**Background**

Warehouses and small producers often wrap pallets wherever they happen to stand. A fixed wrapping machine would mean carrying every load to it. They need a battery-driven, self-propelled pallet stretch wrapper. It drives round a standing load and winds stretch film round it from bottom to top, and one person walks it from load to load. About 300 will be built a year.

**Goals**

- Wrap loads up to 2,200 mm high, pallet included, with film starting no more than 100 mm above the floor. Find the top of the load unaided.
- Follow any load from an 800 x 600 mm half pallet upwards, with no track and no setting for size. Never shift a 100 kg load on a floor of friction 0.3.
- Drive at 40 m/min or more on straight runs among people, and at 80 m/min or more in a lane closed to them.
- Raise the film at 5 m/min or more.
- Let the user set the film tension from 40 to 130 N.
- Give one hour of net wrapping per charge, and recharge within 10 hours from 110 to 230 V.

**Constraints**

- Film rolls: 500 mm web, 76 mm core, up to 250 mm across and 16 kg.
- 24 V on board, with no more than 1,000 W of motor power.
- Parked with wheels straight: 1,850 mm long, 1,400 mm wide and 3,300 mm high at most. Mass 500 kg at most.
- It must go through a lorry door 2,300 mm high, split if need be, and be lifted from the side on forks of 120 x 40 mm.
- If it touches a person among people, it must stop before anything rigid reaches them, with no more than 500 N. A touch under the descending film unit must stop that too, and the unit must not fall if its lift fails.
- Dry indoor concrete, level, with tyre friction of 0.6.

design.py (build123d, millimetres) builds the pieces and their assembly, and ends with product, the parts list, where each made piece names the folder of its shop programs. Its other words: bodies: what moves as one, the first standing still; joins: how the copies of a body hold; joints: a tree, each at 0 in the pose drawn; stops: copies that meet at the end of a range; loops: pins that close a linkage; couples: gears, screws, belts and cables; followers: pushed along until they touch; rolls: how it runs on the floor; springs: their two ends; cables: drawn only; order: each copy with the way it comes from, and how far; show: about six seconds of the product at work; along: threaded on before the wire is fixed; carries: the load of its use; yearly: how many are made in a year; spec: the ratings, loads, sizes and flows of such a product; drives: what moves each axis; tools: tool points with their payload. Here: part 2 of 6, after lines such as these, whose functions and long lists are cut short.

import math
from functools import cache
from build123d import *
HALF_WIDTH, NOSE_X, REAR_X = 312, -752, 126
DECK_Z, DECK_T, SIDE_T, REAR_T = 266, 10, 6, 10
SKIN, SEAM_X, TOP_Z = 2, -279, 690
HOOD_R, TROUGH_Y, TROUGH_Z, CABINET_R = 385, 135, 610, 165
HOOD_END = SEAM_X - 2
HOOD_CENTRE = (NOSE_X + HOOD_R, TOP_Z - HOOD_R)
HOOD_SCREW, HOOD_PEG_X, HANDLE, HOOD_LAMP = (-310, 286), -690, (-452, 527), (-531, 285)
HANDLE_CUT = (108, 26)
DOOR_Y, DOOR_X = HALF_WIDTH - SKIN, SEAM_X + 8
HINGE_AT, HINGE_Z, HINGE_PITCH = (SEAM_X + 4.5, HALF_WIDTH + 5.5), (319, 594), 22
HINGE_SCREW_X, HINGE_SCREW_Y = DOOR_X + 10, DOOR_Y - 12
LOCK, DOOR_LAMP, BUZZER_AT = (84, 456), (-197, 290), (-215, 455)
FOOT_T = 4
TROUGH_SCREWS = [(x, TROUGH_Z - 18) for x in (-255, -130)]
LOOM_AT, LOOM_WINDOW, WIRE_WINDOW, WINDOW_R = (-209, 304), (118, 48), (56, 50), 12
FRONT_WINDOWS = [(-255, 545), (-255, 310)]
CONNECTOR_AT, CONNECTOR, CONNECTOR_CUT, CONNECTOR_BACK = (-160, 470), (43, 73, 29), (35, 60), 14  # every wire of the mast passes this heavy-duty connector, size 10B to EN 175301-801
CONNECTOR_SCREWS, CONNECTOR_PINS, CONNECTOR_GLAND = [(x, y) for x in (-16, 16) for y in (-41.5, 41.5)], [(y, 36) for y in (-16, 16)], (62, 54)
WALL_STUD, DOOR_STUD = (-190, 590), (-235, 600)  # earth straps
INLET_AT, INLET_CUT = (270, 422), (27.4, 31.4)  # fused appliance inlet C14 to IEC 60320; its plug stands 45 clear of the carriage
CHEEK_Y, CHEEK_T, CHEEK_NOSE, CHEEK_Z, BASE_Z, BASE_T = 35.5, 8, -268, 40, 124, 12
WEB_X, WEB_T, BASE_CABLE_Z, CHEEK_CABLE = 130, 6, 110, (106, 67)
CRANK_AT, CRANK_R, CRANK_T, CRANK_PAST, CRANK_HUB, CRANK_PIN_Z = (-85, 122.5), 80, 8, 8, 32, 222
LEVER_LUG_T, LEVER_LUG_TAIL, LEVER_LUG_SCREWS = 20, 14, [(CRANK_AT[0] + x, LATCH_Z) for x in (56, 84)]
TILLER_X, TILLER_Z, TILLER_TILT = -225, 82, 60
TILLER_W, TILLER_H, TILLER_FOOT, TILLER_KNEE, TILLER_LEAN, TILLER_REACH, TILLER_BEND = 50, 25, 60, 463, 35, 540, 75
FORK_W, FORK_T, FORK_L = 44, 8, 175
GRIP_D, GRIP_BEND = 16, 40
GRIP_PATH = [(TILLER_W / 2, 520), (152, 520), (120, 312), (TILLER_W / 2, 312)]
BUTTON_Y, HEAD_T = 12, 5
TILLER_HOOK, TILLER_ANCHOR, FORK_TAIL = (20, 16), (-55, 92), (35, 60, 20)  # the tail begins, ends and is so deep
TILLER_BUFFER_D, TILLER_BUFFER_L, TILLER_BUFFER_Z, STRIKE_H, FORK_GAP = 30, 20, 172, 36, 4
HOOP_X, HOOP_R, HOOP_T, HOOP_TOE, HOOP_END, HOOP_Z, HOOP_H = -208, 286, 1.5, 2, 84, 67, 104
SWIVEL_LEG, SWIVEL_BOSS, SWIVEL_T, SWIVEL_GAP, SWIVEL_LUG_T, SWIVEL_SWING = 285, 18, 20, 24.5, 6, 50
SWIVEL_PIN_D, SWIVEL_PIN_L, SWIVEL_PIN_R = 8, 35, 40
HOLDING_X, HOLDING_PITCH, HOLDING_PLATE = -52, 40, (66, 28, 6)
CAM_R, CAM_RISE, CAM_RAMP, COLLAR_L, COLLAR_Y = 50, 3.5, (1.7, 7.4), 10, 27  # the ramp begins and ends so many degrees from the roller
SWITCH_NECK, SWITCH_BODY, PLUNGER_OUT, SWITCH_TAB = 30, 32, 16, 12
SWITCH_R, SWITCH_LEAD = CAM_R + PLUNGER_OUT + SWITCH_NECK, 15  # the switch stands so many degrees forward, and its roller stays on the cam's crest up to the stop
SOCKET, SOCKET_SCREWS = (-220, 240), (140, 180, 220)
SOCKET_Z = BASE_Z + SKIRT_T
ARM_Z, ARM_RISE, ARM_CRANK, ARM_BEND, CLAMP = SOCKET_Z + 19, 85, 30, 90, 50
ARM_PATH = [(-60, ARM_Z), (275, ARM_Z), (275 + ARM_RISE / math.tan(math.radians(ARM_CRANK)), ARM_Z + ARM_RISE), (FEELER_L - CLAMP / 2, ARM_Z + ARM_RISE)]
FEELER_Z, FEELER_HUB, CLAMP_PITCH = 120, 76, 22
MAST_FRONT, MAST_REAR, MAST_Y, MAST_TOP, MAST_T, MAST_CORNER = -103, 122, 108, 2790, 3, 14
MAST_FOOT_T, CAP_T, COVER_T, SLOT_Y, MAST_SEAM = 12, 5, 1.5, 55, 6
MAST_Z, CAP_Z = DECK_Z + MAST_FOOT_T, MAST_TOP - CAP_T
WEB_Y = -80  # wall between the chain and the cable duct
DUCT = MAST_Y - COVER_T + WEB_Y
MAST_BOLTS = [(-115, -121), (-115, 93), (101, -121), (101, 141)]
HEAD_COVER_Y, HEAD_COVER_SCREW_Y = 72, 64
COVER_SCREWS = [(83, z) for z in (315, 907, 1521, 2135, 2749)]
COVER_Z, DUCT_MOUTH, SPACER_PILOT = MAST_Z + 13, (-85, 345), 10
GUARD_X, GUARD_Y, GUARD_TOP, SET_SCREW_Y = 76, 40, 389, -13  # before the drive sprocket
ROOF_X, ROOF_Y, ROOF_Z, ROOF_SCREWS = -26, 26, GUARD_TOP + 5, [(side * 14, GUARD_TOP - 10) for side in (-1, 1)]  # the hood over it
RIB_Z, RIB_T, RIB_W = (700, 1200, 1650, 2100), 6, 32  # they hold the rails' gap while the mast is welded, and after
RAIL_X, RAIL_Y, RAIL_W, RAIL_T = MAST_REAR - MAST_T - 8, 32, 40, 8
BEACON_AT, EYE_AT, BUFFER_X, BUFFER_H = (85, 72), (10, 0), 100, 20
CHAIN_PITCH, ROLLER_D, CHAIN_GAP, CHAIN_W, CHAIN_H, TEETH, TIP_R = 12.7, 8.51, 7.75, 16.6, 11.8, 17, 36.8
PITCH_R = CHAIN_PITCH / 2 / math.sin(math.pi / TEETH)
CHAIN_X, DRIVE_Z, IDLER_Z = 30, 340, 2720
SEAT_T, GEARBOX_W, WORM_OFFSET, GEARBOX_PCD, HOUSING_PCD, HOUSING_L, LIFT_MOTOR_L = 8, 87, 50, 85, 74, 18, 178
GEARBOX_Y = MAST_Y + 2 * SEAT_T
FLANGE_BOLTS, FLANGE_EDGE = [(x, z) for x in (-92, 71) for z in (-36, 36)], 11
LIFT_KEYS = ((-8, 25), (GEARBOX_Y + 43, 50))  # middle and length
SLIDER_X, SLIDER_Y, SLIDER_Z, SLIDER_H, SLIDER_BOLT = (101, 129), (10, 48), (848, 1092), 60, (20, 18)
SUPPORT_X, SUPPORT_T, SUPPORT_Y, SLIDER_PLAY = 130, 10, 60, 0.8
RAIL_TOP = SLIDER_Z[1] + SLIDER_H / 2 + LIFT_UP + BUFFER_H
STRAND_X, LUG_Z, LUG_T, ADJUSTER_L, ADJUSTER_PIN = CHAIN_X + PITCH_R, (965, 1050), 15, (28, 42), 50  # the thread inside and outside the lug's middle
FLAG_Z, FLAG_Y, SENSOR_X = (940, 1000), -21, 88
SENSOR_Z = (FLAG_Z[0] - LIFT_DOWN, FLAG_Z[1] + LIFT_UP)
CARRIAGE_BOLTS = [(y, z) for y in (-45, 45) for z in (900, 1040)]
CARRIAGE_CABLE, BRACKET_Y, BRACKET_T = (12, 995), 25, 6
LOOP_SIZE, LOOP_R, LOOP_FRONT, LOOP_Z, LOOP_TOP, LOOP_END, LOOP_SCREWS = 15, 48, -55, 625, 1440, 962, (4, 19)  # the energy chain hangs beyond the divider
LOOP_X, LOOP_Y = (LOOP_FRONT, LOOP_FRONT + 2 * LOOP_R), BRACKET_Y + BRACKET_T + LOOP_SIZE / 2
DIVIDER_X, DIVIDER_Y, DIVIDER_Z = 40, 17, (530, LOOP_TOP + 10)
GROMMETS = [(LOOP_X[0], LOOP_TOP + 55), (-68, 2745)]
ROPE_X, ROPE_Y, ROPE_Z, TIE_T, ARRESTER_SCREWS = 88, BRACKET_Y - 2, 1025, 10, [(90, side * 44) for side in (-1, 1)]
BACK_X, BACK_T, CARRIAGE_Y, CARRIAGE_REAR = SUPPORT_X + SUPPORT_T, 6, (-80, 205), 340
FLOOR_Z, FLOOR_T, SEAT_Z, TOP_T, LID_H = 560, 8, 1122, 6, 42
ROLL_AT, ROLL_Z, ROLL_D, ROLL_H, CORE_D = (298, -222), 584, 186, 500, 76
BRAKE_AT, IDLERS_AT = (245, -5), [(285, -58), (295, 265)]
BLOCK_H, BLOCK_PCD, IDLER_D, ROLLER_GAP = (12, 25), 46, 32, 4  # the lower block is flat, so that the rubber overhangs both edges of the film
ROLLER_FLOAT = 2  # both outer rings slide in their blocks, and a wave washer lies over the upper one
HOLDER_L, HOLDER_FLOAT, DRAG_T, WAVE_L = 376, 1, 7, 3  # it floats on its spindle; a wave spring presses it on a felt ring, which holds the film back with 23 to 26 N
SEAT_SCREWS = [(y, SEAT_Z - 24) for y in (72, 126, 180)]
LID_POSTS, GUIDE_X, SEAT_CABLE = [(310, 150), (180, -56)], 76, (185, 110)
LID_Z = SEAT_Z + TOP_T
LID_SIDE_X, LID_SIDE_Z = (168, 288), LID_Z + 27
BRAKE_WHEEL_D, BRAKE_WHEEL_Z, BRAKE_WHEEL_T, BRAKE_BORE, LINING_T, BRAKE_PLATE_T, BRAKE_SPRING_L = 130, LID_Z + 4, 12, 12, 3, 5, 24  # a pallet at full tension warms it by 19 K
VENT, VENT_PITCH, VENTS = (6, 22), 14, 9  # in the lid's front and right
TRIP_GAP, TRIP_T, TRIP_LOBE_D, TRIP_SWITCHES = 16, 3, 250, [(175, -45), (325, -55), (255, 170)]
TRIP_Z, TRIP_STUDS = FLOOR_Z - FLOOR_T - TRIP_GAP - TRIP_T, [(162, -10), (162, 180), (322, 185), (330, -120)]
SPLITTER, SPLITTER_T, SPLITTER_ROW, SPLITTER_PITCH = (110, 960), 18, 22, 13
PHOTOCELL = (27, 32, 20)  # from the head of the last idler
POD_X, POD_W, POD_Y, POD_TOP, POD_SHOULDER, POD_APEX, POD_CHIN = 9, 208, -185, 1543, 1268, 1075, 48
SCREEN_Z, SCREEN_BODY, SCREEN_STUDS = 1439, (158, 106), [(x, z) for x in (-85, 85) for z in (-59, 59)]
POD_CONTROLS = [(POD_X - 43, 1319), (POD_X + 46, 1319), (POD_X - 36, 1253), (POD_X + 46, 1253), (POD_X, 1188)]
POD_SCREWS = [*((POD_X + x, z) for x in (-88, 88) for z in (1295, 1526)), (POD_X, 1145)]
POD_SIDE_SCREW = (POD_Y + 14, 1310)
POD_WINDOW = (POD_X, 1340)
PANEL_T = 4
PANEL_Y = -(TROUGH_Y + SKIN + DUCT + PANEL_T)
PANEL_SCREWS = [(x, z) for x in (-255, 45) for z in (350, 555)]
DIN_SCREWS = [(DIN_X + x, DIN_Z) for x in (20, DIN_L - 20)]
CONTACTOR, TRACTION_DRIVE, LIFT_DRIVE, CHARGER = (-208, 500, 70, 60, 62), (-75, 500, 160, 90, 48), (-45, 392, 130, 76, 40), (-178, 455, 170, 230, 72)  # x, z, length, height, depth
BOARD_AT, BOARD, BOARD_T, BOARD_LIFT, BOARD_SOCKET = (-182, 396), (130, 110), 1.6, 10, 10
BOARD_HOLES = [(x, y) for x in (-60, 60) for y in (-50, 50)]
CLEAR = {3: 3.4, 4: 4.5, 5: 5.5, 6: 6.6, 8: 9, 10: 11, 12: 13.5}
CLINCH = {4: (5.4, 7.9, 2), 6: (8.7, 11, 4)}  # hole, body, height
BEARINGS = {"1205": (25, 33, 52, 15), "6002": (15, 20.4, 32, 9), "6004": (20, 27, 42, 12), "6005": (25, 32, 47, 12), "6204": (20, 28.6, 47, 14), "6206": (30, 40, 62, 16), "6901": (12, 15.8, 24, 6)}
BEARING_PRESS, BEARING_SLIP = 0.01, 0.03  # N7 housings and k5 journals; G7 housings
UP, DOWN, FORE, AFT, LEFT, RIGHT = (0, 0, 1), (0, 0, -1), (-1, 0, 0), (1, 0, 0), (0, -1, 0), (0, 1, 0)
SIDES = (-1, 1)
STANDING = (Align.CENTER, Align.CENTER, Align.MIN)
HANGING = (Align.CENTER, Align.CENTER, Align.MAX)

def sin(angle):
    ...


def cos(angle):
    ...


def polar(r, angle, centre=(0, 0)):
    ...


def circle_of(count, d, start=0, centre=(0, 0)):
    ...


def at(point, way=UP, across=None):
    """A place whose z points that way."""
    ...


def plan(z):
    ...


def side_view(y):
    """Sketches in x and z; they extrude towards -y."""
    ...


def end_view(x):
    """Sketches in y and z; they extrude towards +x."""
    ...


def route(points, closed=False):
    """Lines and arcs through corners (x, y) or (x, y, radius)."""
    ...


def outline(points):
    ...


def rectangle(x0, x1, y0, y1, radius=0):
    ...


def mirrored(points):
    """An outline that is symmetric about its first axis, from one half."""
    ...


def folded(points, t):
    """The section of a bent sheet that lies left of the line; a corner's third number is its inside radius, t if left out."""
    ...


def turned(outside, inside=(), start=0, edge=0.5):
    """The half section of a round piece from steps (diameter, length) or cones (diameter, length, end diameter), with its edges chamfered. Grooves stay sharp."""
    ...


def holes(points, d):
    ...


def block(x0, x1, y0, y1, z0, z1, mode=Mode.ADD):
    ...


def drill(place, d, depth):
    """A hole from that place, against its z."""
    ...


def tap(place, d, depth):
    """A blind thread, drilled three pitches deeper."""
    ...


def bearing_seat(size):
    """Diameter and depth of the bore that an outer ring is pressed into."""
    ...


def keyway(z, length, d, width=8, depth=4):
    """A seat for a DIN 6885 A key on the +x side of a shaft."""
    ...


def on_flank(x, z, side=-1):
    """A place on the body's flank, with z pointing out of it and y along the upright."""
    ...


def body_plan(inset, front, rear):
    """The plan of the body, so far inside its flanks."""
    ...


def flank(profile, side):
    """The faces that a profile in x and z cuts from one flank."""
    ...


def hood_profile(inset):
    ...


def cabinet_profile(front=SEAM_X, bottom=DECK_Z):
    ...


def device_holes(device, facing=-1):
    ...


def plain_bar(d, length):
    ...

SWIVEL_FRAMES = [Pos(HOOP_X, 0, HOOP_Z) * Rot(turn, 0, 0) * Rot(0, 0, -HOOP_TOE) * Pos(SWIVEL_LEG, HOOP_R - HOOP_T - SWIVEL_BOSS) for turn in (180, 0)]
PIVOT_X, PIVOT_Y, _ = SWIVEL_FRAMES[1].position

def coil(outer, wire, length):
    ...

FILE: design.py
# ---------------------------------------------------------------- tiller

TILLER_PATH = [(0, TILLER_FOOT), (0, TILLER_KNEE), (TILLER_REACH * sin(TILLER_LEAN), TILLER_KNEE + TILLER_REACH * cos(TILLER_LEAN))]
TILLER_SECTION, ARM_SECTION, SOCKET_SECTION = (TILLER_H, TILLER_W, 2, 4), (30, 50, 3, 5), (60, 40, 4, 6)  # two sides, wall, corner


def box_section(w, h, wall, corner):
    RectangleRounded(w, h, corner)
    RectangleRounded(w - 2 * wall, h - 2 * wall, corner - wall, mode=Mode.SUBTRACT)


def make_tiller_tube():
    with BuildPart() as tube:
        with BuildSketch(plan(TILLER_FOOT)):
            box_section(*TILLER_SECTION)
        sweep(path=Plane.XZ * route([(*p, TILLER_BEND) for p in TILLER_PATH]))
    return tube.part


def make_tiller_grip():
    with BuildPart() as grip:
        with BuildSketch(Plane((0, *GRIP_PATH[0]), z_dir=RIGHT)):
            Circle(GRIP_D / 2)
            Circle(GRIP_D / 2 - 2, mode=Mode.SUBTRACT)
        sweep(path=Plane.YZ * route([(*p, GRIP_BEND) for p in GRIP_PATH]))
    return grip.part


def make_tiller_head():
    with BuildPart() as head:
        with BuildSketch():
            RectangleRounded(TILLER_H, TILLER_W, TILLER_SECTION[3])
            holes([(0, side * BUTTON_Y) for side in SIDES], 12)  # M12 x 1
        extrude(amount=HEAD_T)
    return head.part


def make_tiller_fork():
    half, under, (begin, end, depth) = FORK_W / 2, BASE_Z - TILLER_Z, FORK_TAIL
    # With the tiller down, the tail lies flat under the base plate.
    tail = [(u * cos(TILLER_TILT) + h * sin(TILLER_TILT), h * cos(TILLER_TILT) - u * sin(TILLER_TILT), radius) for u, h, radius in ((end, under - depth, 8), (end, under, 3), (begin, under, 0))]
    with BuildPart() as fork:
        with BuildSketch(side_view(FORK_T / 2)):
            add(outline([(-half, -18, 20), *tail, (half, 33, 6), (half, FORK_L, 12), (-half, FORK_L, 12)]))
            holes([(0, 0)], 20)  # reamed for the bush
        extrude(amount=FORK_T)
    return fork.part


def make_strike_plate():  # it lies across the fork, and keeps the buffer off the tube's thin wall
    with BuildPart() as plate:
        with BuildSketch(end_view(FORK_W / 2)), Locations((0, TILLER_BUFFER_Z - TILLER_Z)):
            RectangleRounded(TILLER_W + FORK_T, STRIKE_H, 2)
        extrude(amount=FORK_T)
    return plate.part


def make_spring_bar():
    return plain_bar(10, TILLER_W)


def make_tiller_pin():
    with BuildPart() as pin:
        revolve(turned([(15.95, 2 * CHEEK_Y)], start=-CHEEK_Y), Axis.Z)
        for side in SIDES:
            tap(at((0, 0, side * CHEEK_Y), (0, 0, side)), 8, 16)
    return pin.part


# ---------------------------------------------------------------- bumper and feeler

def hoop_y(x):
    """Half the hoop's width at x on its legs, which toe in."""
    return (HOOP_R - (x - HOOP_X) * sin(HOOP_TOE)) / cos(HOOP_TOE)


def on_hoop(frame, x=0, out=0):
    """A place on the hoop's outer face, from the middle of its holding plate."""
    return frame * at((HOLDING_X + x, SWIVEL_BOSS + HOOP_T + out, 0), RIGHT)


def make_bumper_hoop():
    front = HOOP_X - HOOP_R
    with BuildPart() as hoop:
        with BuildSketch(plan(HOOP_Z - HOOP_H / 2)):
            add(folded(mirrored([(HOOP_END, hoop_y(HOOP_END)), (front, hoop_y(front), HOOP_R - HOOP_T)]), HOOP_T))
        extrude(amount=HOOP_H)
        for frame in SWIVEL_FRAMES:
            for side in SIDES:
                drill(on_hoop(frame, side * HOLDING_PITCH / 2, 1), CLEAR[6], HOOP_T + 2)
    return hoop.part


def make_holding_plate():
    length, height, t = HOLDING_PLATE
    with BuildPart() as plate:
        with BuildSketch():
            RectangleRounded(length, height, 4)
        extrude(amount=t)
        with Locations(*((side * HOLDING_PITCH / 2, 0, t) for side in SIDES)):
            CounterSinkHole(CLEAR[6] / 2, 6.75, t, 90)
    return plate.part


def make_swivel_arm():
    nose, heel, high = HOLDING_X - HOLDING_PLATE[0] / 2, WEB_X - COLLAR_L - PIVOT_X, CAM_R + CAM_RISE
    roller = -90 - SWITCH_LEAD
    foot, crest, end = roller + CAM_RAMP[0], roller + CAM_RAMP[1], -math.degrees(math.acos(heel / high))
    with BuildSketch() as cam:  # square to the skirt's web
        with BuildLine():
            CenterArc((0, 0), CAM_R, foot - 14, 14)
            Line(polar(CAM_R, foot), polar(high, crest))
            CenterArc((0, 0), high, crest, end - crest)
            Polyline(polar(high, end), (heel, -14), (0, 6), (-34, 6), polar(CAM_R, foot - 14))
        make_face()
    with BuildPart() as arm:
        with BuildSketch(plan(-SWIVEL_T / 2)):
            Circle(SWIVEL_BOSS)
            add(outline([(0, SWIVEL_BOSS), (nose, SWIVEL_BOSS), (nose, -4, 8), (0, -4)]))
            add(cam.sketch, rotation=HOOP_TOE)
            holes([(0, 0)], 20)  # reamed for the bushes
            holes([(0, -SWIVEL_PIN_R)], SWIVEL_PIN_D)  # reamed for the stop pin
            holes([(HOLDING_X, 6)], 6)
        extrude(amount=SWIVEL_T)
        for side in SIDES:
            tap(at((HOLDING_X + side * HOLDING_PITCH / 2, SWIVEL_BOSS, 0), RIGHT), 6, 14)
    return arm.part


def make_swivel_lug():
    face, tip = -SWIVEL_PIN_D / 2, SWIVEL_PIN_R + 5
    horn = outline([(0, 20), (SWIVEL_PIN_R - 6, face, 6), (tip, face), (tip, -13, 4), (0, -13)])  # the arm's pin meets its face at the end of the swing
    with BuildPart() as lug:
        with BuildSketch():
            Circle(14)
            add(outline([(-6, -12), (WEB_X - PIVOT_X, -44), (WEB_X - PIVOT_X, -4), (4, 13)]))
            add(horn, rotation=-90 - HOOP_TOE - SWIVEL_SWING)
            holes([(0, 0)], CLEAR[8])
        extrude(amount=SWIVEL_LUG_T / 2, both=True)
    return lug.part


def make_swivel_sleeve():
    with BuildPart() as sleeve:
        revolve(turned([(15.95, SWIVEL_GAP)], [(8.5, SWIVEL_GAP)], start=-SWIVEL_GAP / 2), Axis.Z)
    return sleeve.part


def make_switch_tab():
    reach = (WEB_X - PIVOT_X + (SWITCH_R - SWITCH_TAB - SWIVEL_LUG_T) * sin(SWITCH_LEAD)) / cos(SWITCH_LEAD)
    with BuildPart() as tab:  # it stands aslant on the skirt's web, and the weld fills the wedge
        with BuildSketch():
            add(outline(mirrored([(-16, 16, 10), (reach, 16)])))
            holes([(0, 0)], 12.5)
        extrude(amount=SWIVEL_LUG_T)
    return tab.part


def make_feeler_socket():
    height = SOCKET_SECTION[1]
    with BuildPart() as socket:
        with BuildSketch(end_view(SOCKET[0])), Locations((0, SOCKET_Z + height / 2)):
            box_section(*SOCKET_SECTION)
        extrude(amount=SOCKET[1] - SOCKET[0])
        for x in SOCKET_SCREWS:
            drill(Pos(x, 0, SOCKET_Z + height), CLEAR[8], SOCKET_SECTION[2])
    return socket.part


def make_feeler_arm():
    with BuildPart() as arm:
        with BuildSketch(Plane((ARM_PATH[0][0], 0, ARM_Z), x_dir=UP, z_dir=AFT)):
            box_section(*ARM_SECTION)
        sweep(path=Plane.XZ * route([(*p, ARM_BEND) for p in ARM_PATH]))
    return arm.part


def make_feeler_clamp():
    with BuildPart() as clamp:
        Box(CLAMP, CLAMP, CLAMP - 5)
        Hole(12.5)
        for side in SIDES:
            drill(at((CLAMP / 2, 0, side * CLAMP_PITCH / 2), AFT), 8, CLAMP / 2)
    return clamp.part


def make_feeler_spindle():
    with BuildPart() as spindle:  # groove for a DIN 471 circlip 20 x 1.2
        revolve(turned([(20 + BEARING_PRESS, 3.7), (19, 1.3), (20 + BEARING_PRESS, FEELER_HUB), (24.95, 130)], start=-5), Axis.Z)
    return spindle.part


# ---------------------------------------------------------------- mast and lift

GEARBOX_SCREWS = circle_of(4, GEARBOX_PCD, 45)
HOUSING_SCREWS = circle_of(4, HOUSING_PCD, 0, (CHAIN_X, DRIVE_Z))
HEAD_COVER_Z = (RAIL_TOP + TIE_T, CAP_Z - 1)
HEAD_COVER_SCREWS = [(side * HEAD_COVER_SCREW_Y, z) for side in SIDES for z in (HEAD_COVER_Z[0] + 25, HEAD_COVER_Z[1] - 25)]


def make_mast_column():
    with BuildPart() as column:
        with BuildSketch(plan(MAST_Z)):
            add(folded([(MAST_REAR, SLOT_Y), (MAST_REAR, MAST_Y), (MAST_FRONT, MAST_Y, MAST_CORNER - MAST_T), (MAST_FRONT, MAST_SEAM)], MAST_T))
        extrude(amount=CAP_Z - MAST_Z)
        with BuildSketch(side_view(MAST_Y)):
            with Locations((CHAIN_X, DRIVE_Z)):
                Circle(13.5)  # the shaft rests here while the gearmotor is off
                with Locations(*FLANGE_BOLTS):
                    Circle(CLEAR[10] / 2)
            with Locations((CHAIN_X, IDLER_Z)):
                Circle(CLEAR[8] / 2)
            with Locations(*LEVER_LUG_SCREWS):
                Circle(CLINCH[6][0] / 2)
        extrude(amount=MAST_T, mode=Mode.SUBTRACT)
        for y, z in HEAD_COVER_SCREWS[2:]:
            drill(at((MAST_REAR, y, z), AFT), 4, MAST_T)
    return column.part


def make_mast_web():
    with BuildPart() as web:
        with BuildSketch(plan(MAST_Z)):
            add(folded([(MAST_FRONT + MAST_T, MAST_SEAM + 35), (MAST_FRONT + MAST_T, WEB_Y), (MAST_REAR, WEB_Y), (MAST_REAR, -SLOT_Y)], MAST_T))
        extrude(amount=CAP_Z - MAST_Z)
        with BuildSketch(side_view(WEB_Y + MAST_T)):
            for points, d in (([(CHAIN_X, DRIVE_Z)], 42), (HOUSING_SCREWS, CLINCH[6][0]), ([(CHAIN_X, IDLER_Z)], 25.3), ([(SENSOR_X, z) for z in SENSOR_Z], 18.5), (GROMMETS, 16.5),
                              (COVER_SCREWS, SPACER_PILOT)):
                with Locations(*points):
                    Circle(d / 2)
            with Locations((30, sum(LUG_Z) / 2)):  # way to the chain adjusters
                RectangleRounded(140, 160, 20)
        extrude(amount=MAST_T, mode=Mode.SUBTRACT)
        for y, z in HEAD_COVER_SCREWS[:2]:
            drill(at((MAST_REAR, y, z), AFT), 4, MAST_T)
    return web.part


def make_mast_cover():
    with BuildPart() as cover:
        with BuildSketch(plan(COVER_Z)):
            add(folded([(MAST_FRONT, MAST_SEAM - 3), (MAST_FRONT, -MAST_Y, MAST_CORNER - COVER_T), (MAST_REAR, -MAST_Y), (MAST_REAR, WEB_Y - 1)], COVER_T))
        extrude(amount=CAP_Z - COVER_Z - 1)
        with BuildSketch(side_view(COVER_T - MAST_Y)):
            with Locations(*COVER_SCREWS):
                Circle(CLEAR[6] / 2)
            with Locations(*POD_SCREWS):
                Circle(CLEAR[5] / 2)
            with Locations(POD_WINDOW):
                RectangleRounded(110, 70, 15)
        extrude(amount=COVER_T, mode=Mode.SUBTRACT)
        block(MAST_FRONT, DUCT_MOUTH[0], -MAST_Y, MAST_SEAM, COVER_Z, DUCT_MOUTH[1], Mode.SUBTRACT)  # the loom enters the duct from the front, and the cover lifts off it
    return cover.part


def make_head_cover():  # closes the mast's slot over the chain idler and the fall arrester
    with BuildPart() as cover:
        with BuildSketch(end_view(MAST_REAR)):
            add(rectangle(-HEAD_COVER_Y, HEAD_COVER_Y, *HEAD_COVER_Z, 4))
            holes(HEAD_COVER_SCREWS, CLEAR[4])
        extrude(amount=COVER_T)
    return cover.part


def make_mast_rail():
    with BuildPart() as rail:
        Box(RAIL_T, RAIL_W, RAIL_TOP - MAST_Z, align=STANDING)
    return rail.part


def make_mast_rib():
    front, left, right, edge, reach = MAST_FRONT + 2 * MAST_T, WEB_Y + MAST_T, MAST_Y - MAST_T, RAIL_Y + RAIL_W, SLIDER_Y[1] + 6
    with BuildPart() as rib:
        with BuildSketch():  # each rail lies in a notch
            add(outline([(RAIL_X, -reach), (RAIL_X, -edge), (RAIL_X + RAIL_T / 2, -edge), (RAIL_X + RAIL_T / 2, left), (front, left, 6), (front, right, 12), (RAIL_X + RAIL_T / 2, right), (RAIL_X + RAIL_T / 2, edge),
                         (RAIL_X, edge), (RAIL_X, reach), (RAIL_X - 16, reach, 6), (RAIL_X - 40, right - RIB_W, 15), (front + RIB_W, right - RIB_W, 15), (front + RIB_W, left + RIB_W, 15),
                         (RAIL_X - 30, left + RIB_W, 15), (RAIL_X - 16, -reach, 6)]))
        extrude(amount=RIB_T)
    return rib.part


def make_cable_divider():  # keeps the energy chain off the lift chain
    front, back, (bottom, top) = MAST_FRONT + 2 * MAST_T, BRACKET_Y + BRACKET_T, DIVIDER_Z
    with BuildPart() as divider:
        with BuildSketch(plan(bottom)):
            add(folded([(DIVIDER_X, DIVIDER_Y), (LOOP_X[0] + 15 + back - DIVIDER_Y, DIVIDER_Y), (LOOP_X[0] + 15, back), (front, back)], SKIN))
        extrude(amount=top - bottom)
        for z in RIB_Z[:2]:
            block(front, front + RIB_W + 0.5, DIVIDER_Y, back, z - 0.5, z + RIB_T + 0.5, Mode.SUBTRACT)
        for down in LOOP_SCREWS:  # for the energy chain's fixed end
            drill(at((LOOP_X[0], back, LOOP_TOP - down), RIGHT), CLEAR[4], SKIN)
    return divider.part


def make_mast_foot():
    front, rear, half, step, (ear_x, ear_y), ear = MAST_FRONT - 27, MAST_REAR + 2, TROUGH_Y - 1, CRANK_AT[0] + 23, MAST_BOLTS[3], 12
    with BuildPart() as foot:
        with BuildSketch(plan(DECK_Z)):  # its front right corner is cut away to pass the spring lever
            add(outline([(front, -half, 8), (rear, -half, 8), (rear, half, 4), (ear_x + ear, half), (ear_x + ear, ear_y + ear, 8), (ear_x - ear, ear_y + ear, 8), (ear_x - 3 * ear, half, 10),
                         (step, half, 8), (step, MAST_Y, 6), (front, MAST_Y, 8)]))
            holes(MAST_BOLTS, CLEAR[10])
            holes([(BUFFER_X, 0)], 8)
        extrude(amount=MAST_FOOT_T)
    return foot.part


def make_mast_cap():
    with BuildPart() as cap:
        with BuildSketch(plan(CAP_Z)):
            add(outline(mirrored([(MAST_FRONT, MAST_Y, MAST_CORNER), (MAST_REAR, MAST_Y, 5)])))
            holes([BEACON_AT], 22.5)
            holes([EYE_AT], 10)
        extrude(amount=CAP_T)
    return cap.part


def make_mast_tie():
    with BuildPart() as tie:
        with BuildSketch(plan(RAIL_TOP)):
            add(outline(mirrored([(GUARD_X, RAIL_Y + RAIL_W - 4, 10), (MAST_REAR - MAST_T, RAIL_Y + RAIL_W - 4)])))
            holes([(BUFFER_X, 0)], 8)
            holes([(ROPE_X, ROPE_Y)], 10)
            holes(ARRESTER_SCREWS, CLEAR[6])
        extrude(amount=TIE_T)
    return tie.part


def make_guard_plate():
    with BuildPart() as guard:
        with BuildSketch(end_view(GUARD_X)):
            add(outline([(-GUARD_Y, MAST_Z), (GUARD_Y, MAST_Z), (GUARD_Y, GUARD_TOP, 10), (-GUARD_Y, GUARD_TOP, 10)]))
            holes([(SET_SCREW_Y, DRIVE_Z)], 8)  # for the key of the sprocket's set screw
            holes(ROOF_SCREWS, 4)
        extrude(amount=MAST_T)
    return guard.part


def make_guard_roof():
    rear = GUARD_X + MAST_T + SKIN
    with BuildPart() as roof:
        with BuildSketch(side_view(ROOF_Y)):
            add(folded([(rear, GUARD_TOP - 19), (rear, ROOF_Z), (ROOF_X, ROOF_Z), (ROOF_X, MAST_Z + 2)], SKIN))
        extrude(amount=2 * ROOF_Y)
        with BuildSketch(plan(ROOF_Z)), Locations(*((CHAIN_X + side * PITCH_R, 0) for side in SIDES)):  # no finger passes beside the chain
            RectangleRounded(CHAIN_H + 4, CHAIN_W + 5, 2)
        extrude(amount=-SKIN, mode=Mode.SUBTRACT)
        for y, z in ROOF_SCREWS:
            drill(at((rear, y, z), AFT), CLEAR[4], SKIN)
    return roof.part


def make_guard_side():
    bottom, slot = MAST_Z + 2, 18
    with BuildPart() as wall:
        with BuildSketch(side_view(SKIN / 2)):
            add(outline([(ROOF_X, bottom), (CHAIN_X - slot, bottom), (CHAIN_X - slot, DRIVE_Z + slot, slot), (CHAIN_X + slot, DRIVE_Z + slot, slot), (CHAIN_X + slot, bottom),
                         (GUARD_X - 1, bottom), (GUARD_X - 1, ROOF_Z), (ROOF_X, ROOF_Z, 2 * SKIN)]))
        extrude(amount=SKIN)
    return wall.part


def flange_outline():
    (front, low), (rear, high) = FLANGE_BOLTS[0], FLANGE_BOLTS[-1]
    return rectangle(front - FLANGE_EDGE, rear + FLANGE_EDGE, low - FLANGE_EDGE, high + FLANGE_EDGE, 8)


def make_gearbox_seat():
    with BuildPart() as seat:
        with BuildSketch():
            add(flange_outline())
            Circle(22, mode=Mode.SUBTRACT)
            holes(FLANGE_BOLTS, 8)
        extrude(amount=SEAT_T)
    return seat.part


def make_gearbox_flange():
    with BuildPart() as flange:
        with BuildSketch():
            add(flange_outline())
            Circle(22, mode=Mode.SUBTRACT)
            holes(FLANGE_BOLTS, 8.5)
        extrude(amount=SEAT_T)
        with Locations(*(at(point, DOWN) for point in GEARBOX_SCREWS)):
            CounterSinkHole(CLEAR[8] / 2, 9, SEAT_T, 90)
    return flange.part


def make_cover_spacer():
    with BuildPart() as spacer:
        revolve(turned([(SPACER_PILOT - 0.3, SKIN), (16, DUCT)], start=-SKIN), Axis.Z)
        tap(Pos(0, 0, DUCT), 6, 14)
    return spacer.part


LIFT_SHAFT_END = WEB_Y - BEARINGS["1205"][3]
SPROCKET_HUB = 22


def make_lift_shaft():
    with BuildPart() as shaft:  # groove for a DIN 471 circlip 25 x 1.2
        revolve(turned([(25 + BEARING_PRESS, 3.2), (23.9, 1.3), (25 + BEARING_PRESS, WEB_Y - LIFT_SHAFT_END), (30, -WEB_Y - SPROCKET_HUB), (24.98, GEARBOX_Y + GEARBOX_W + SPROCKET_HUB)], start=LIFT_SHAFT_END - 4.5), Axis.Z)
        for middle, length in LIFT_KEYS:
            extrude(keyway(middle, length, 25), amount=5, mode=Mode.SUBTRACT)
    return shaft.part


def make_lift_bearing_housing():
    _, _, seat, width = BEARINGS["1205"]
    with BuildPart() as housing:  # it floats 2 mm on its screws, and takes its place from the shaft before they are tightened; the bearing aligns itself
        revolve(turned([(96, HOUSING_L)], [(seat + BEARING_SLIP, width), (seat - 5, HOUSING_L - width)]), Axis.Z)
        with PolarLocations(HOUSING_PCD / 2, 4):
            Hole(5)
    return housing.part


def make_idler_axle():
    half = BEARINGS["6204"][3] / 2
    with BuildPart() as axle:
        revolve(turned([(25, -half - WEB_Y + 4), (20, half + MAST_Y - MAST_T - 0.5)], start=WEB_Y - 4), Axis.Z)
        tap(Pos(0, 0, MAST_Y - MAST_T - 0.5), 8, 20)
    return axle.part


def make_idler_spacer():
    return coil(26, 2.5, MAST_Y - MAST_T - BEARINGS["6204"][3] / 2)


SLIDER_SCREWS = [(side * SLIDER_BOLT[0], z + up * SLIDER_BOLT[1]) for z in SLIDER_Z for side in SIDES for up in SIDES]


def make_slider():
    with BuildPart() as slider:
        with BuildSketch():
            add(rectangle(*SLIDER_X, *SLIDER_Y))
            add(rectangle(RAIL_X - 0.2, RAIL_X + RAIL_T + 0.2, RAIL_Y - SLIDER_PLAY, SLIDER_Y[1]), mode=Mode.SUBTRACT)
        extrude(amount=SLIDER_H / 2, both=True)
        for up in SIDES:
            drill(at((SLIDER_X[1], SLIDER_BOLT[0], up * SLIDER_BOLT[1]), AFT), 6, SLIDER_X[1] - SLIDER_X[0])
    return slider.part


def make_slider_shim():
    with BuildPart() as shim:
        with BuildSketch(end_view(SLIDER_X[1])):
            add(rectangle(*SLIDER_Y, -SLIDER_H / 2, SLIDER_H / 2, 2))
            holes([(SLIDER_BOLT[0], up * SLIDER_BOLT[1]) for up in SIDES], CLEAR[6])
        extrude(amount=SUPPORT_X - SLIDER_X[1])
    return shim.part


def make_carriage_support():
    with BuildPart() as support:
        with BuildSketch(end_view(SUPPORT_X)):
            add(rectangle(-SUPPORT_Y, SUPPORT_Y, SLIDER_Z[0] - SLIDER_H / 2, SLIDER_Z[1] + SLIDER_H / 2, 8))
            holes(CARRIAGE_BOLTS, 8)
            holes([CARRIAGE_CABLE], 20)
        extrude(amount=SUPPORT_T)
        with Locations(*(at((BACK_X, y, z), AFT) for y, z in SLIDER_SCREWS)):
            CounterSinkHole(CLEAR[6] / 2, 6.75, SUPPORT_T, 90)
    return support.part


def make_chain_lug():
    with BuildPart() as lug:  # the adjusting screw lines up with the chain in the slot, and is pulled straight
        with BuildSketch():
            add(rectangle(STRAND_X, SUPPORT_X, -16, 16))
            with Locations((STRAND_X, 0)):
                Circle(21)
                SlotOverall(23, 15, rotation=90, mode=Mode.SUBTRACT)
        extrude(amount=LUG_T / 2, both=True)
    return lug.part


def make_sensing_plate():
    with BuildPart() as flag:
        with BuildSketch(side_view(FLAG_Y)):
            add(outline(mirrored([(SENSOR_X - 14, 15, 4), (SUPPORT_X, 15)])))
        extrude(amount=3)
    return flag.part


def make_cable_bracket():  # carries the energy chain and the fall arrester's rope; the cable passes under its arch
    x, foot, arch, top = LOOP_X[1], LOOP_END - 28, CARRIAGE_CABLE[1] + 12, ROPE_Z + 15
    with BuildPart() as bracket:
        with BuildSketch(side_view(BRACKET_Y + BRACKET_T)):
            add(outline([(x - 15, foot, 4), (x + 8, foot, 4), (x + 8, arch, 6), (SUPPORT_X, arch), (SUPPORT_X, top), (x - 15, top, 20)]))
            holes([(x, LOOP_END - down) for down in LOOP_SCREWS], 4)
            holes([(ROPE_X, ROPE_Z)], 8)
        extrude(amount=BRACKET_T)
    return bracket.part


# ---------------------------------------------------------------- film carriage

BLOCK_SCREWS = circle_of(3, BLOCK_PCD, 0, BRAKE_AT)
ROLLER_Z = (FLOOR_Z + BLOCK_H[0] + ROLLER_GAP, SEAT_Z - BLOCK_H[1] - ROLLER_GAP)
HOLDER_Z = FLOOR_Z + DRAG_T
HOLDER_TUBE_Z = ROLL_Z + 14
GUIDE_PINS = [(BRAKE_AT[0] + side * GUIDE_X, BRAKE_AT[1]) for side in SIDES]


def carriage_plan():
    """The right-hand part of both carriage plates, with the ear for the last idler."""
    x, y = IDLERS_AT[1]
    return [(CARRIAGE_REAR, CARRIAGE_Y[1] + 5, 6), (x + 24, y - 25, 20), (x + 24, y + 24, 23), (x - 24, y + 24, 23), (x - 24, CARRIAGE_Y[1], 20)]

def make_carriage_back():
    with BuildPart() as back:
        with BuildSketch(plan(FLOOR_Z)):
            add(folded([(BACK_X + 40, CARRIAGE_Y[1]), (BACK_X, CARRIAGE_Y[1]), (BACK_X, CARRIAGE_Y[0]), (BACK_X + 40, CARRIAGE_Y[0])], BACK_T))
        extrude(amount=SEAT_Z - FLOOR_Z)
        with BuildSketch(end_view(BACK_X)):
            for points, d in ((CARRIAGE_BOLTS, CLEAR[8]), (SEAT_SCREWS, 6), ([SPLITTER], 4), ([CARRIAGE_CABLE], 14)):
                with Locations(*points):
                    Circle(d / 2)
        extrude(amount=BACK_T, mode=Mode.SUBTRACT)
    return back.part


def floor_plan():
    x, y = ROLL_AT
    return outline([(BACK_X, CARRIAGE_Y[0] - 8, 4), (x - 58, CARRIAGE_Y[0] - 30, 30), (x - 58, y - 58, 56), (x + 58, y - 58, 56), (x + 58, y + 60, 60), (CARRIAGE_REAR, CARRIAGE_Y[0], 60), *carriage_plan(), (BACK_X, CARRIAGE_Y[1])])


def make_carriage_floor():
    with BuildPart() as floor:
        with BuildSketch(plan(FLOOR_Z - FLOOR_T)):
            add(floor_plan())
            holes([ROLL_AT], CLEAR[12])
            holes(TRIP_SWITCHES, 12)  # M12 x 1
            holes(TRIP_STUDS, 7)  # the plate may tilt
            holes(IDLERS_AT, CLEAR[6])
            holes(BLOCK_SCREWS, CLEAR[5])
        extrude(amount=FLOOR_T)
    return floor.part


def make_trip_plate():
    with BuildPart() as plate:
        with BuildSketch(plan(TRIP_Z)):
            add(floor_plan())
            with Locations(ROLL_AT):
                Circle(TRIP_LOBE_D / 2)  # as wide as a full roll
            holes([ROLL_AT], 24)
            holes([*IDLERS_AT, *BLOCK_SCREWS], 15)  # it rises past the screw heads
            holes(TRIP_STUDS, 6)
        extrude(amount=TRIP_T)
    return plate.part


def make_upper_seat():
    (left, right), face, relief = CARRIAGE_Y, BACK_X + BACK_T, 12
    with BuildPart() as seat:
        with BuildSketch(plan(SEAT_Z)):
            add(outline([(BACK_X, left), (CARRIAGE_REAR, left, 6), *carriage_plan(), (BACK_X, right), (BACK_X, right - 8), (face + 20, right - 8), (face + 20, right - 8 - relief / 2),
                         (face + 2 * TOP_T, right - 8 - relief / 2), (face + 2 * TOP_T, left + 8 + relief / 2), (face + 20, left + 8 + relief / 2), (face + 20, left + 8), (BACK_X, left + 8)]))
            holes([BRAKE_AT], 18)
            holes(IDLERS_AT, CLEAR[6])
            holes(BLOCK_SCREWS, CLEAR[5])
            holes(GUIDE_PINS, 6)  # reamed
            holes(LID_POSTS, 5)
            holes([SEAT_CABLE], 14)
        extrude(amount=TOP_T)
        with BuildSketch(side_view(right - 8 - relief / 2)):
            add(folded([(face + 20, LID_Z), (face, LID_Z), (face, SEAT_Z - 38)], TOP_T))
        extrude(amount=right - left - 16 - relief)
        for y, z in SEAT_SCREWS:
            drill(at((face + TOP_T, y, z), AFT), CLEAR[6], TOP_T)
    return seat.part


def make_carriage_lid():
    (left, right), top, gap = CARRIAGE_Y, LID_Z + LID_H, 2 * SKIN + 0.5
    with BuildPart() as lid:
        with BuildSketch(side_view(right - gap)):
            add(folded([(CARRIAGE_REAR, LID_Z), (CARRIAGE_REAR, top), (BACK_X, top), (BACK_X, LID_Z)], SKIN))
        extrude(amount=right - left - 2 * gap)
        with BuildSketch(end_view(BACK_X + gap)):
            add(folded([(right, LID_Z), (right, top), (left, top), (left, LID_Z)], SKIN))
        extrude(amount=CARRIAGE_REAR - BACK_X - 2 * gap)
        drill(Pos(*BRAKE_AT, top), 24.3, SKIN)
        for post in LID_POSTS:
            drill(Pos(*post, top), CLEAR[5], SKIN)
        for x in LID_SIDE_X:
            drill(at((x, left, LID_SIDE_Z), LEFT), CLEAR[5], SKIN)
        drill(at((IDLERS_AT[1][0] + PHOTOCELL[0], right, LID_Z + PHOTOCELL[2]), RIGHT), 10.5, SKIN)
        for wall, middle in ((end_view(BACK_X), BRAKE_AT[1]), (side_view(right), BRAKE_AT[0] - 20)):  # the brake's heat leaves here
            with BuildSketch(wall), Locations((middle, LID_Z + LID_H / 2 - 3)), GridLocations(VENT_PITCH, 0, VENTS, 1):
                SlotOverall(*VENT[::-1], rotation=90)
            extrude(amount=SKIN, mode=Mode.SUBTRACT)
    return lid.part


def make_lid_lug():  # its weld lies inside
    with BuildPart() as lug:
        with BuildSketch(side_view(CARRIAGE_Y[0] + SKIN + TOP_T)):
            add(outline([(-10, LID_Z), (10, LID_Z), (10, LID_SIDE_Z + 9, 6), (-10, LID_SIDE_Z + 9, 6)]))
            holes([(0, LID_SIDE_Z)], 5)
        extrude(amount=TOP_T)
    return lug.part


def bearing_block(height, end_play=0):
    _, _, seat, width = BEARINGS["6002"]
    with BuildPart() as housing:
        revolve(turned([(58, height)], [(seat - 5, height - width - end_play), (seat + BEARING_SLIP, width + end_play)]), Axis.Z)
        for point in circle_of(3, BLOCK_PCD):
            tap(at(point, DOWN), 5, 12)
    return housing.part


def make_roller_foot():
    return bearing_block(BLOCK_H[0])


def make_roller_block():
    return bearing_block(BLOCK_H[1], ROLLER_FLOAT)


def bored_tube(outside, wall, length, seat, depth):
    with BuildPart() as tube:
        revolve(turned([(outside, length)], [(seat, depth), (outside - 2 * wall, length - 2 * depth), (seat, depth)]), Axis.Z)
    return tube.part


def make_brake_roller():
    return bored_tube(50, 3, ROLLER_Z[1] - ROLLER_Z[0], 45, 21)


def make_roller_sleeve():
    return coil(62, 6, ROLLER_Z[1] - ROLLER_Z[0])


def roller_journal(*beyond):
    return turned([(45.09, 20), (19, ROLLER_GAP), (15 + BEARING_PRESS, BEARINGS["6002"][3] + 1), *beyond], start=-20)


def make_lower_journal():
    with BuildPart() as journal:
        revolve(roller_journal(), Axis.Z)
    return journal.part


BRAKE_SHOULDER = BRAKE_WHEEL_Z - ROLLER_Z[1]
BRAKE_KEY = (BRAKE_SHOULDER + 5.5, 10, BRAKE_BORE, 4, 2.5)  # middle, length, shaft, width, depth


def make_brake_shaft():  # the wheel slides on over its key, and a screw draws it against the shoulder
    spigot = BRAKE_WHEEL_T - 0.3
    with BuildPart() as shaft:
        revolve(roller_journal((15 + BEARING_PRESS, 1, 14.9), (14.9, BRAKE_SHOULDER - ROLLER_GAP - BEARINGS["6002"][3] - 2), (BRAKE_BORE - 0.03, spigot)), Axis.Z)
        tap(Pos(0, 0, BRAKE_SHOULDER + spigot), 4, 10)
        extrude(keyway(*BRAKE_KEY), amount=3, mode=Mode.SUBTRACT)
    return shaft.part


def make_brake_wheel():
    with BuildPart() as wheel:
        revolve(turned([(BRAKE_WHEEL_D, BRAKE_WHEEL_T)], [(BRAKE_BORE, BRAKE_WHEEL_T)], edge=0.3), Axis.Z)
        block(0, BRAKE_BORE / 2 + 1.8, -2.01, 2.01, 0, BRAKE_WHEEL_T, Mode.SUBTRACT)  # DIN 6885 keyway
    return wheel.part


def make_brake_plate():
    with BuildPart() as plate:
        with BuildSketch():
            Circle(BRAKE_WHEEL_D / 2)
            SlotOverall(2 * GUIDE_X + 22, 22)
            holes([(side * GUIDE_X, 0) for side in SIDES], 6.4)
            holes([(0, 0)], 10)  # clears the wheel's screw
        extrude(amount=BRAKE_PLATE_T)
    return plate.part


def make_tension_seat():
    with BuildPart() as seat:  # M12
        revolve(turned([(24, SKIN + 1), (28, 15), (20, 29.5)], [(18, 14.75), (12, 17.25), (14, 15.5)], start=-SKIN - 1), Axis.Z)
    return seat.part


def make_tension_screw():
    with BuildPart() as screw:  # M12, and M8 for the knob
        revolve(turned([(10.5, 6), (16, 4), (9.5, 4), (12, 34), (6.2, 2.5), (8, 10.5)], start=-6, edge=0.8), Axis.Z)
    return screw.part


def make_idler_roller():
    seat, width = bearing_seat("6901")
    length = SEAT_Z - FLOOR_Z - 12
    with BuildPart() as roller:
        revolve(turned([(IDLER_D, length)], [(seat, width), (22, length - 2 * width), (seat, width)], edge=0.3), Axis.Z)
    return roller.part


def make_idler_shaft():
    length = SEAT_Z - FLOOR_Z
    with BuildPart() as shaft:
        revolve(turned([(12 + BEARING_PRESS, 12), (15, length - 24), (12 + BEARING_PRESS, 12)], edge=0.3), Axis.Z)
        tap(at((0, 0, 0), DOWN), 6, 14)
        tap(Pos(0, 0, length), 6, 14)
    return shaft.part


def make_roll_spindle():
    with BuildPart() as spindle:  # groove for a DIN 471 circlip 25 x 1.2
        revolve(turned([(31, HOLDER_Z - FLOOR_Z - HOLDER_FLOAT), (24.99, HOLDER_L + HOLDER_FLOAT + WAVE_L - 0.05), (23.9, 1.3), (24.99, 3.7)]), Axis.Z)
        tap(at((0, 0, 0), DOWN), 12, 22)
    return spindle.part


def make_shaft_tube():  # keeps the inner rings apart
    return coil(30, 2, HOLDER_L - 2 * BEARINGS["6005"][3])


def make_roll_seat():
    seat, width = bearing_seat("6005")
    with BuildPart() as hub:  # takes a 76 mm film core
        revolve(turned([(110, ROLL_Z - HOLDER_Z), (CORE_D - 1, HOLDER_TUBE_Z - ROLL_Z), (70.09, 15)], [(seat, width), (round(seat) - 5, HOLDER_TUBE_Z + 15 - HOLDER_Z - width)]), Axis.Z)
    return hub.part


def make_roll_tube():
    return bored_tube(CORE_D - 1, 3, HOLDER_Z + HOLDER_L - 40 - HOLDER_TUBE_Z, 70, 16)


def make_roll_head():
    seat, width = bearing_seat("6005")
    with BuildPart() as head:
        revolve(turned([(70.09, 15), (CORE_D - 1, 24), (CORE_D - 1, 16, 62)], [(round(seat) - 5, 55 - width), (seat, width)], start=-55), Axis.Z)
        for side in SIDES:
            drill(at((side * CORE_D / 2, 0, -28), (side, 0, 0)), 8, 20)
    return head.part


def make_photocell_bracket():
    x, y, z = PHOTOCELL
    with BuildPart() as bracket:
        with BuildSketch(end_view(-12)):
            add(folded([(-12, 0), (y + SKIN, 0), (y + SKIN, z + 17)], SKIN))
        extrude(amount=x + 29)
        drill(Pos(0, 0, SKIN), CLEAR[6], SKIN)
        drill(at((x, y + SKIN, z), RIGHT), 18.5, SKIN)
    return bracket.part


# ---------------------------------------------------------------- hood, cabinets and pod

TROUGH_FRONT = round(HOOD_CENTRE[0] - math.sqrt((HOOD_R - SKIN) ** 2 - (TROUGH_Z - HOOD_CENTRE[1]) ** 2) + 0.05, 1)


def make_hood_skin():
    inside = Plane.XZ * route([(NOSE_X + SKIN, DECK_Z), (NOSE_X + SKIN, TOP_Z - SKIN, HOOD_R - SKIN), (HOOD_END, TOP_Z - SKIN)])
    with BuildPart() as trim:
        with BuildSketch():
            add(body_plan(0, NOSE_X - 10, REAR_X))
            add(rectangle(TROUGH_FRONT, REAR_X, -TROUGH_Y, TROUGH_Y), mode=Mode.SUBTRACT)
        extrude(amount=2 * TOP_Z)
    faces = [f for edge in inside.edges() for f in (Face.extrude(edge.translate((0, -2 * HALF_WIDTH, 0)), (0, 4 * HALF_WIDTH, 0)) & trim.part).faces()]
    with BuildPart() as skin:
        thicken([f if f.normal_at().Z > f.normal_at().X else -f for f in faces], amount=SKIN)
    return skin.part


def hood_side(side):
    with BuildPart() as wall:
        thicken(flank(hood_profile(SKIN), side), amount=SKIN)
        with Locations(on_flank(*HANDLE, side)):
            Box(*HANDLE_CUT, 20, mode=Mode.SUBTRACT)
        drill(on_flank(*HOOD_SCREW, side), CLEAR[6], 10)
        if side < 0:
            drill(on_flank(*HOOD_LAMP), 22.5, 10)
    return wall.part


def make_left_hood_side():
    return hood_side(-1)


def make_right_hood_side():
    return hood_side(1)


def make_trough_wall():
    with BuildPart() as wall:
        with BuildSketch(side_view(SKIN / 2)):
            add(hood_profile(SKIN))
            add(rectangle(TROUGH_FRONT, HOOD_END, TROUGH_Z - 8, TOP_Z), mode=Mode.INTERSECT)
        extrude(amount=SKIN)
    return wall.part


def make_trough_floor():
    with BuildPart() as floor:
        with BuildSketch(plan(TROUGH_Z - SKIN)):
            add(rectangle(TROUGH_FRONT, HOOD_END, -TROUGH_Y, TROUGH_Y))
        extrude(amount=SKIN)
    return floor.part


def make_trough_cover():
    with BuildPart() as cover:
        with BuildSketch(end_view(SEAM_X)):
            add(folded([(TROUGH_Y, TROUGH_Z - 28), (TROUGH_Y, TROUGH_Z), (-TROUGH_Y, TROUGH_Z), (-TROUGH_Y, TROUGH_Z - 28)], SKIN))
        extrude(amount=MAST_FRONT - 1 - SEAM_X)
        for x, z in TROUGH_SCREWS:
            drill(at((x, TROUGH_Y, z), RIGHT), CLINCH[4][0], 2 * TROUGH_Y)
    return cover.part


def cabinet_shell(side):
    with BuildPart() as shell:
        with BuildSketch(side_view(DOOR_Y if side > 0 else -TROUGH_Y - SKIN)):
            add(folded([(REAR_X, DECK_Z), (REAR_X, TOP_Z, CABINET_R - SKIN), (SEAM_X, TOP_Z), (SEAM_X, DECK_Z)], SKIN))
        extrude(amount=DOOR_Y - TROUGH_Y - SKIN)
        for z in HINGE_Z:
            for up in SIDES:
                drill(at((SEAM_X, side * HINGE_SCREW_Y, z + up * HINGE_PITCH / 2), FORE), CLEAR[4], SKIN)
        with BuildSketch(end_view(REAR_X - SKIN)), Locations(BUZZER_AT if side < 0 else INLET_AT):  # buzzer on the left, mains inlet on the right
            Circle(11.25) if side < 0 else RectangleRounded(*INLET_CUT, 1)
        extrude(amount=SKIN, mode=Mode.SUBTRACT)
        if side < 0:
            with BuildSketch(end_view(SEAM_X)), Locations(*FRONT_WINDOWS):  # battery leads and hood wires
                RectangleRounded(*WIRE_WINDOW, WINDOW_R)
            extrude(amount=SKIN, mode=Mode.SUBTRACT)
    return shell.part


def make_left_cabinet():
    return cabinet_shell(-1)


def make_right_cabinet():
    return cabinet_shell(1)


def cabinet_wall(side):
    with BuildPart() as wall:
        with BuildSketch(side_view(TROUGH_Y + SKIN if side > 0 else -TROUGH_Y)):
            add(cabinet_profile())
            holes(TROUGH_SCREWS, CLEAR[4])
            with Locations(LOOM_AT):
                RectangleRounded(*LOOM_WINDOW, WINDOW_R, mode=Mode.SUBTRACT)
            if side > 0:  # lift drive and charger
                add(outline([(MAST_FRONT, DECK_Z), (114, DECK_Z), (114, 450, 30), (45, 598, 20), (-80, 598, 20), (-80, DECK_Z + 20, 6), (MAST_FRONT, DECK_Z + 20, 6)]), mode=Mode.SUBTRACT)
                holes(device_holes(CHARGER, side), CLINCH[4][0])
                holes([WALL_STUD], 6)
            else:  # the mast's connector, and a way for the key to the mast cover's lowest screw
                with Locations(CONNECTOR_AT):
                    RectangleRounded(*CONNECTOR_CUT, 3, mode=Mode.SUBTRACT)
                    holes(CONNECTOR_SCREWS, CLINCH[4][0])
                holes(COVER_SCREWS[:1], 18)
                holes(PANEL_SCREWS, SPACER_PILOT)
        extrude(amount=SKIN)
    return wall.part


def make_left_cabinet_wall():
    return cabinet_wall(-1)


def make_right_cabinet_wall():
    return cabinet_wall(1)


def make_cabinet_foot():
    with BuildPart() as foot:
        with BuildSketch():
            add(outline(mirrored([(-20, 14), (12, 14, 8)])))
            holes([(0, 0)], CLEAR[6])
        extrude(amount=FOOT_T)
    return foot.part


def make_lock_keeper():
    with BuildPart() as keeper:
        with BuildSketch():
            add(outline(mirrored([(LOCK[0] + 23, 20, 6), (REAR_X - SKIN, 20)])))
        extrude(amount=SKIN)
    return keeper.part


def door(side):
    with BuildPart() as leaf:
        with BuildSketch(side_view(HALF_WIDTH if side > 0 else -DOOR_Y)):
            add(cabinet_profile(DOOR_X, DECK_Z + 2))
            holes([LOCK], 22.5)
            holes([DOOR_LAMP], 22.5) if side < 0 else holes([DOOR_STUD], 6)
            holes([(HINGE_SCREW_X, z + up * HINGE_PITCH / 2) for z in HINGE_Z for up in SIDES], CLEAR[4])
        extrude(amount=SKIN)
    return leaf.part


def make_left_door():
    return door(-1)


def make_right_door():
    return door(1)


def pod_outline(top, inset=0):
    left, right = POD_X - POD_W / 2, POD_X + POD_W / 2
    return [(left, top), (left, POD_SHOULDER, 22 - inset), (POD_X, POD_APEX, POD_CHIN - inset), (right, POD_SHOULDER, 22 - inset), (right, top)]


def make_pod_face():
    with BuildPart() as face:
        with BuildSketch(side_view(POD_Y + SKIN)):
            add(outline(pod_outline(POD_TOP)))
            with Locations((POD_X, SCREEN_Z)):
                RectangleRounded(SCREEN_BODY[0] + 1, SCREEN_BODY[1] + 1, 2, mode=Mode.SUBTRACT)
                holes(SCREEN_STUDS, CLEAR[4])
            holes(POD_CONTROLS, 22.5)
            holes(POD_SCREWS, CLEAR[5])
        extrude(amount=SKIN)
    return face.part


def make_pod_wall():
    with BuildPart() as wall:
        with BuildSketch(side_view(-MAST_Y)):
            add(folded(pod_outline(POD_TOP - SKIN, SKIN), SKIN))
        extrude(amount=-MAST_Y - POD_Y - SKIN)
        drill(at((POD_X + POD_W / 2, *POD_SIDE_SCREW), AFT), CLEAR[4], POD_W)
    return wall.part


def make_pod_roof():
    with BuildPart() as roof:
        with BuildSketch(plan(POD_TOP - SKIN)):
            add(rectangle(POD_X - POD_W / 2, POD_X + POD_W / 2, POD_Y + SKIN, -MAST_Y))
        extrude(amount=SKIN)
    return roof.part


def make_fixing_plate():
    with BuildPart() as plate:
        with BuildSketch(side_view(PANEL_Y + PANEL_T)):
            add(outline([(-268, 335, 5), (60, 335, 5), (60, 600, 20), (0, 668, 20), (-268, 668, 5)]))
            holes(PANEL_SCREWS, CLEAR[6])
            holes([*DIN_SCREWS, *(p for device in (CONTACTOR, TRACTION_DRIVE, LIFT_DRIVE) for p in device_holes(device))], 4)
            holes([(BOARD_AT[0] + x, BOARD_AT[1] + z) for x, z in BOARD_HOLES], 3)
        extrude(amount=PANEL_T)
    return plate.part


def make_interface_board():
    with BuildPart() as board:
        with BuildSketch():
            Rectangle(*BOARD)
            holes(BOARD_HOLES, 3.2)
        extrude(amount=BOARD_T)
    return board.part


# ---------------------------------------------------------------- standard parts

HEX = {4: (7, 3.2, 2.8), 5: (8, 4.7, 3.5), 6: (10, 5.2, 4), 8: (13, 6.8, 5.3), 10: (16, 8.4, 6.4), 12: (18, 10.8, 7.5)}  # across flats, nut, bolt head


def hexagon(flats, z=0):
    with BuildSketch(plan(z)) as section:
        RegularPolygon(flats / 2, 6, major_radius=False)
    return section.sketch


@cache
def cap_screw(d, length):
    with BuildPart() as screw:
        Cylinder(d / 2, length, align=HANGING)
        Cylinder({3: 5.5, 4: 7, 5: 8.5, 6: 10, 8: 13, 10: 16, 12: 18}[d] / 2, d, align=STANDING)
        extrude(hexagon(0.8 * d, d), amount=-0.55 * d, mode=Mode.SUBTRACT)
    return screw.part


@cache
def button_screw(d, length):
    head, high = {4: 7.6, 5: 9.5, 6: 10.5, 8: 14, 10: 17.5}[d] / 2, 0.55 * d
    with BuildPart() as screw:
        revolve(Plane.XZ * outline([(0, -length), (d / 2, -length), (d / 2, 0), (head, 0), (head, 0.15 * high), (0.9 * head, 0.4 * high), (0.4 * head, high), (0, high)]), Axis.Z)
        extrude(hexagon(0.6 * d, high), amount=-0.6 * high, mode=Mode.SUBTRACT)
    return screw.part


@cache
def sunk_screw(d, length):
    with BuildPart() as screw:
        revolve(Plane.XZ * outline([(0, -length), (d / 2, -length), (d / 2, -0.62 * d), (1.12 * d, 0), (0, 0)]), Axis.Z)
        extrude(hexagon(0.65 * d), amount=-0.4 * d, mode=Mode.SUBTRACT)
    return screw.part


@cache
def hex_bolt(d, length):
    with BuildPart() as bolt:
        Cylinder(d / 2, length, align=HANGING)
        extrude(hexagon(HEX[d][0]), amount=HEX[d][2])
    return bolt.part


@cache
def flange_bolt(d, length):
    with BuildPart() as bolt:
        Cylinder(d / 2, length, align=HANGING)
        Cylinder(1.18 * d, 0.2 * d, align=STANDING)
        extrude(hexagon(HEX[d][0]), amount=d)
    return bolt.part
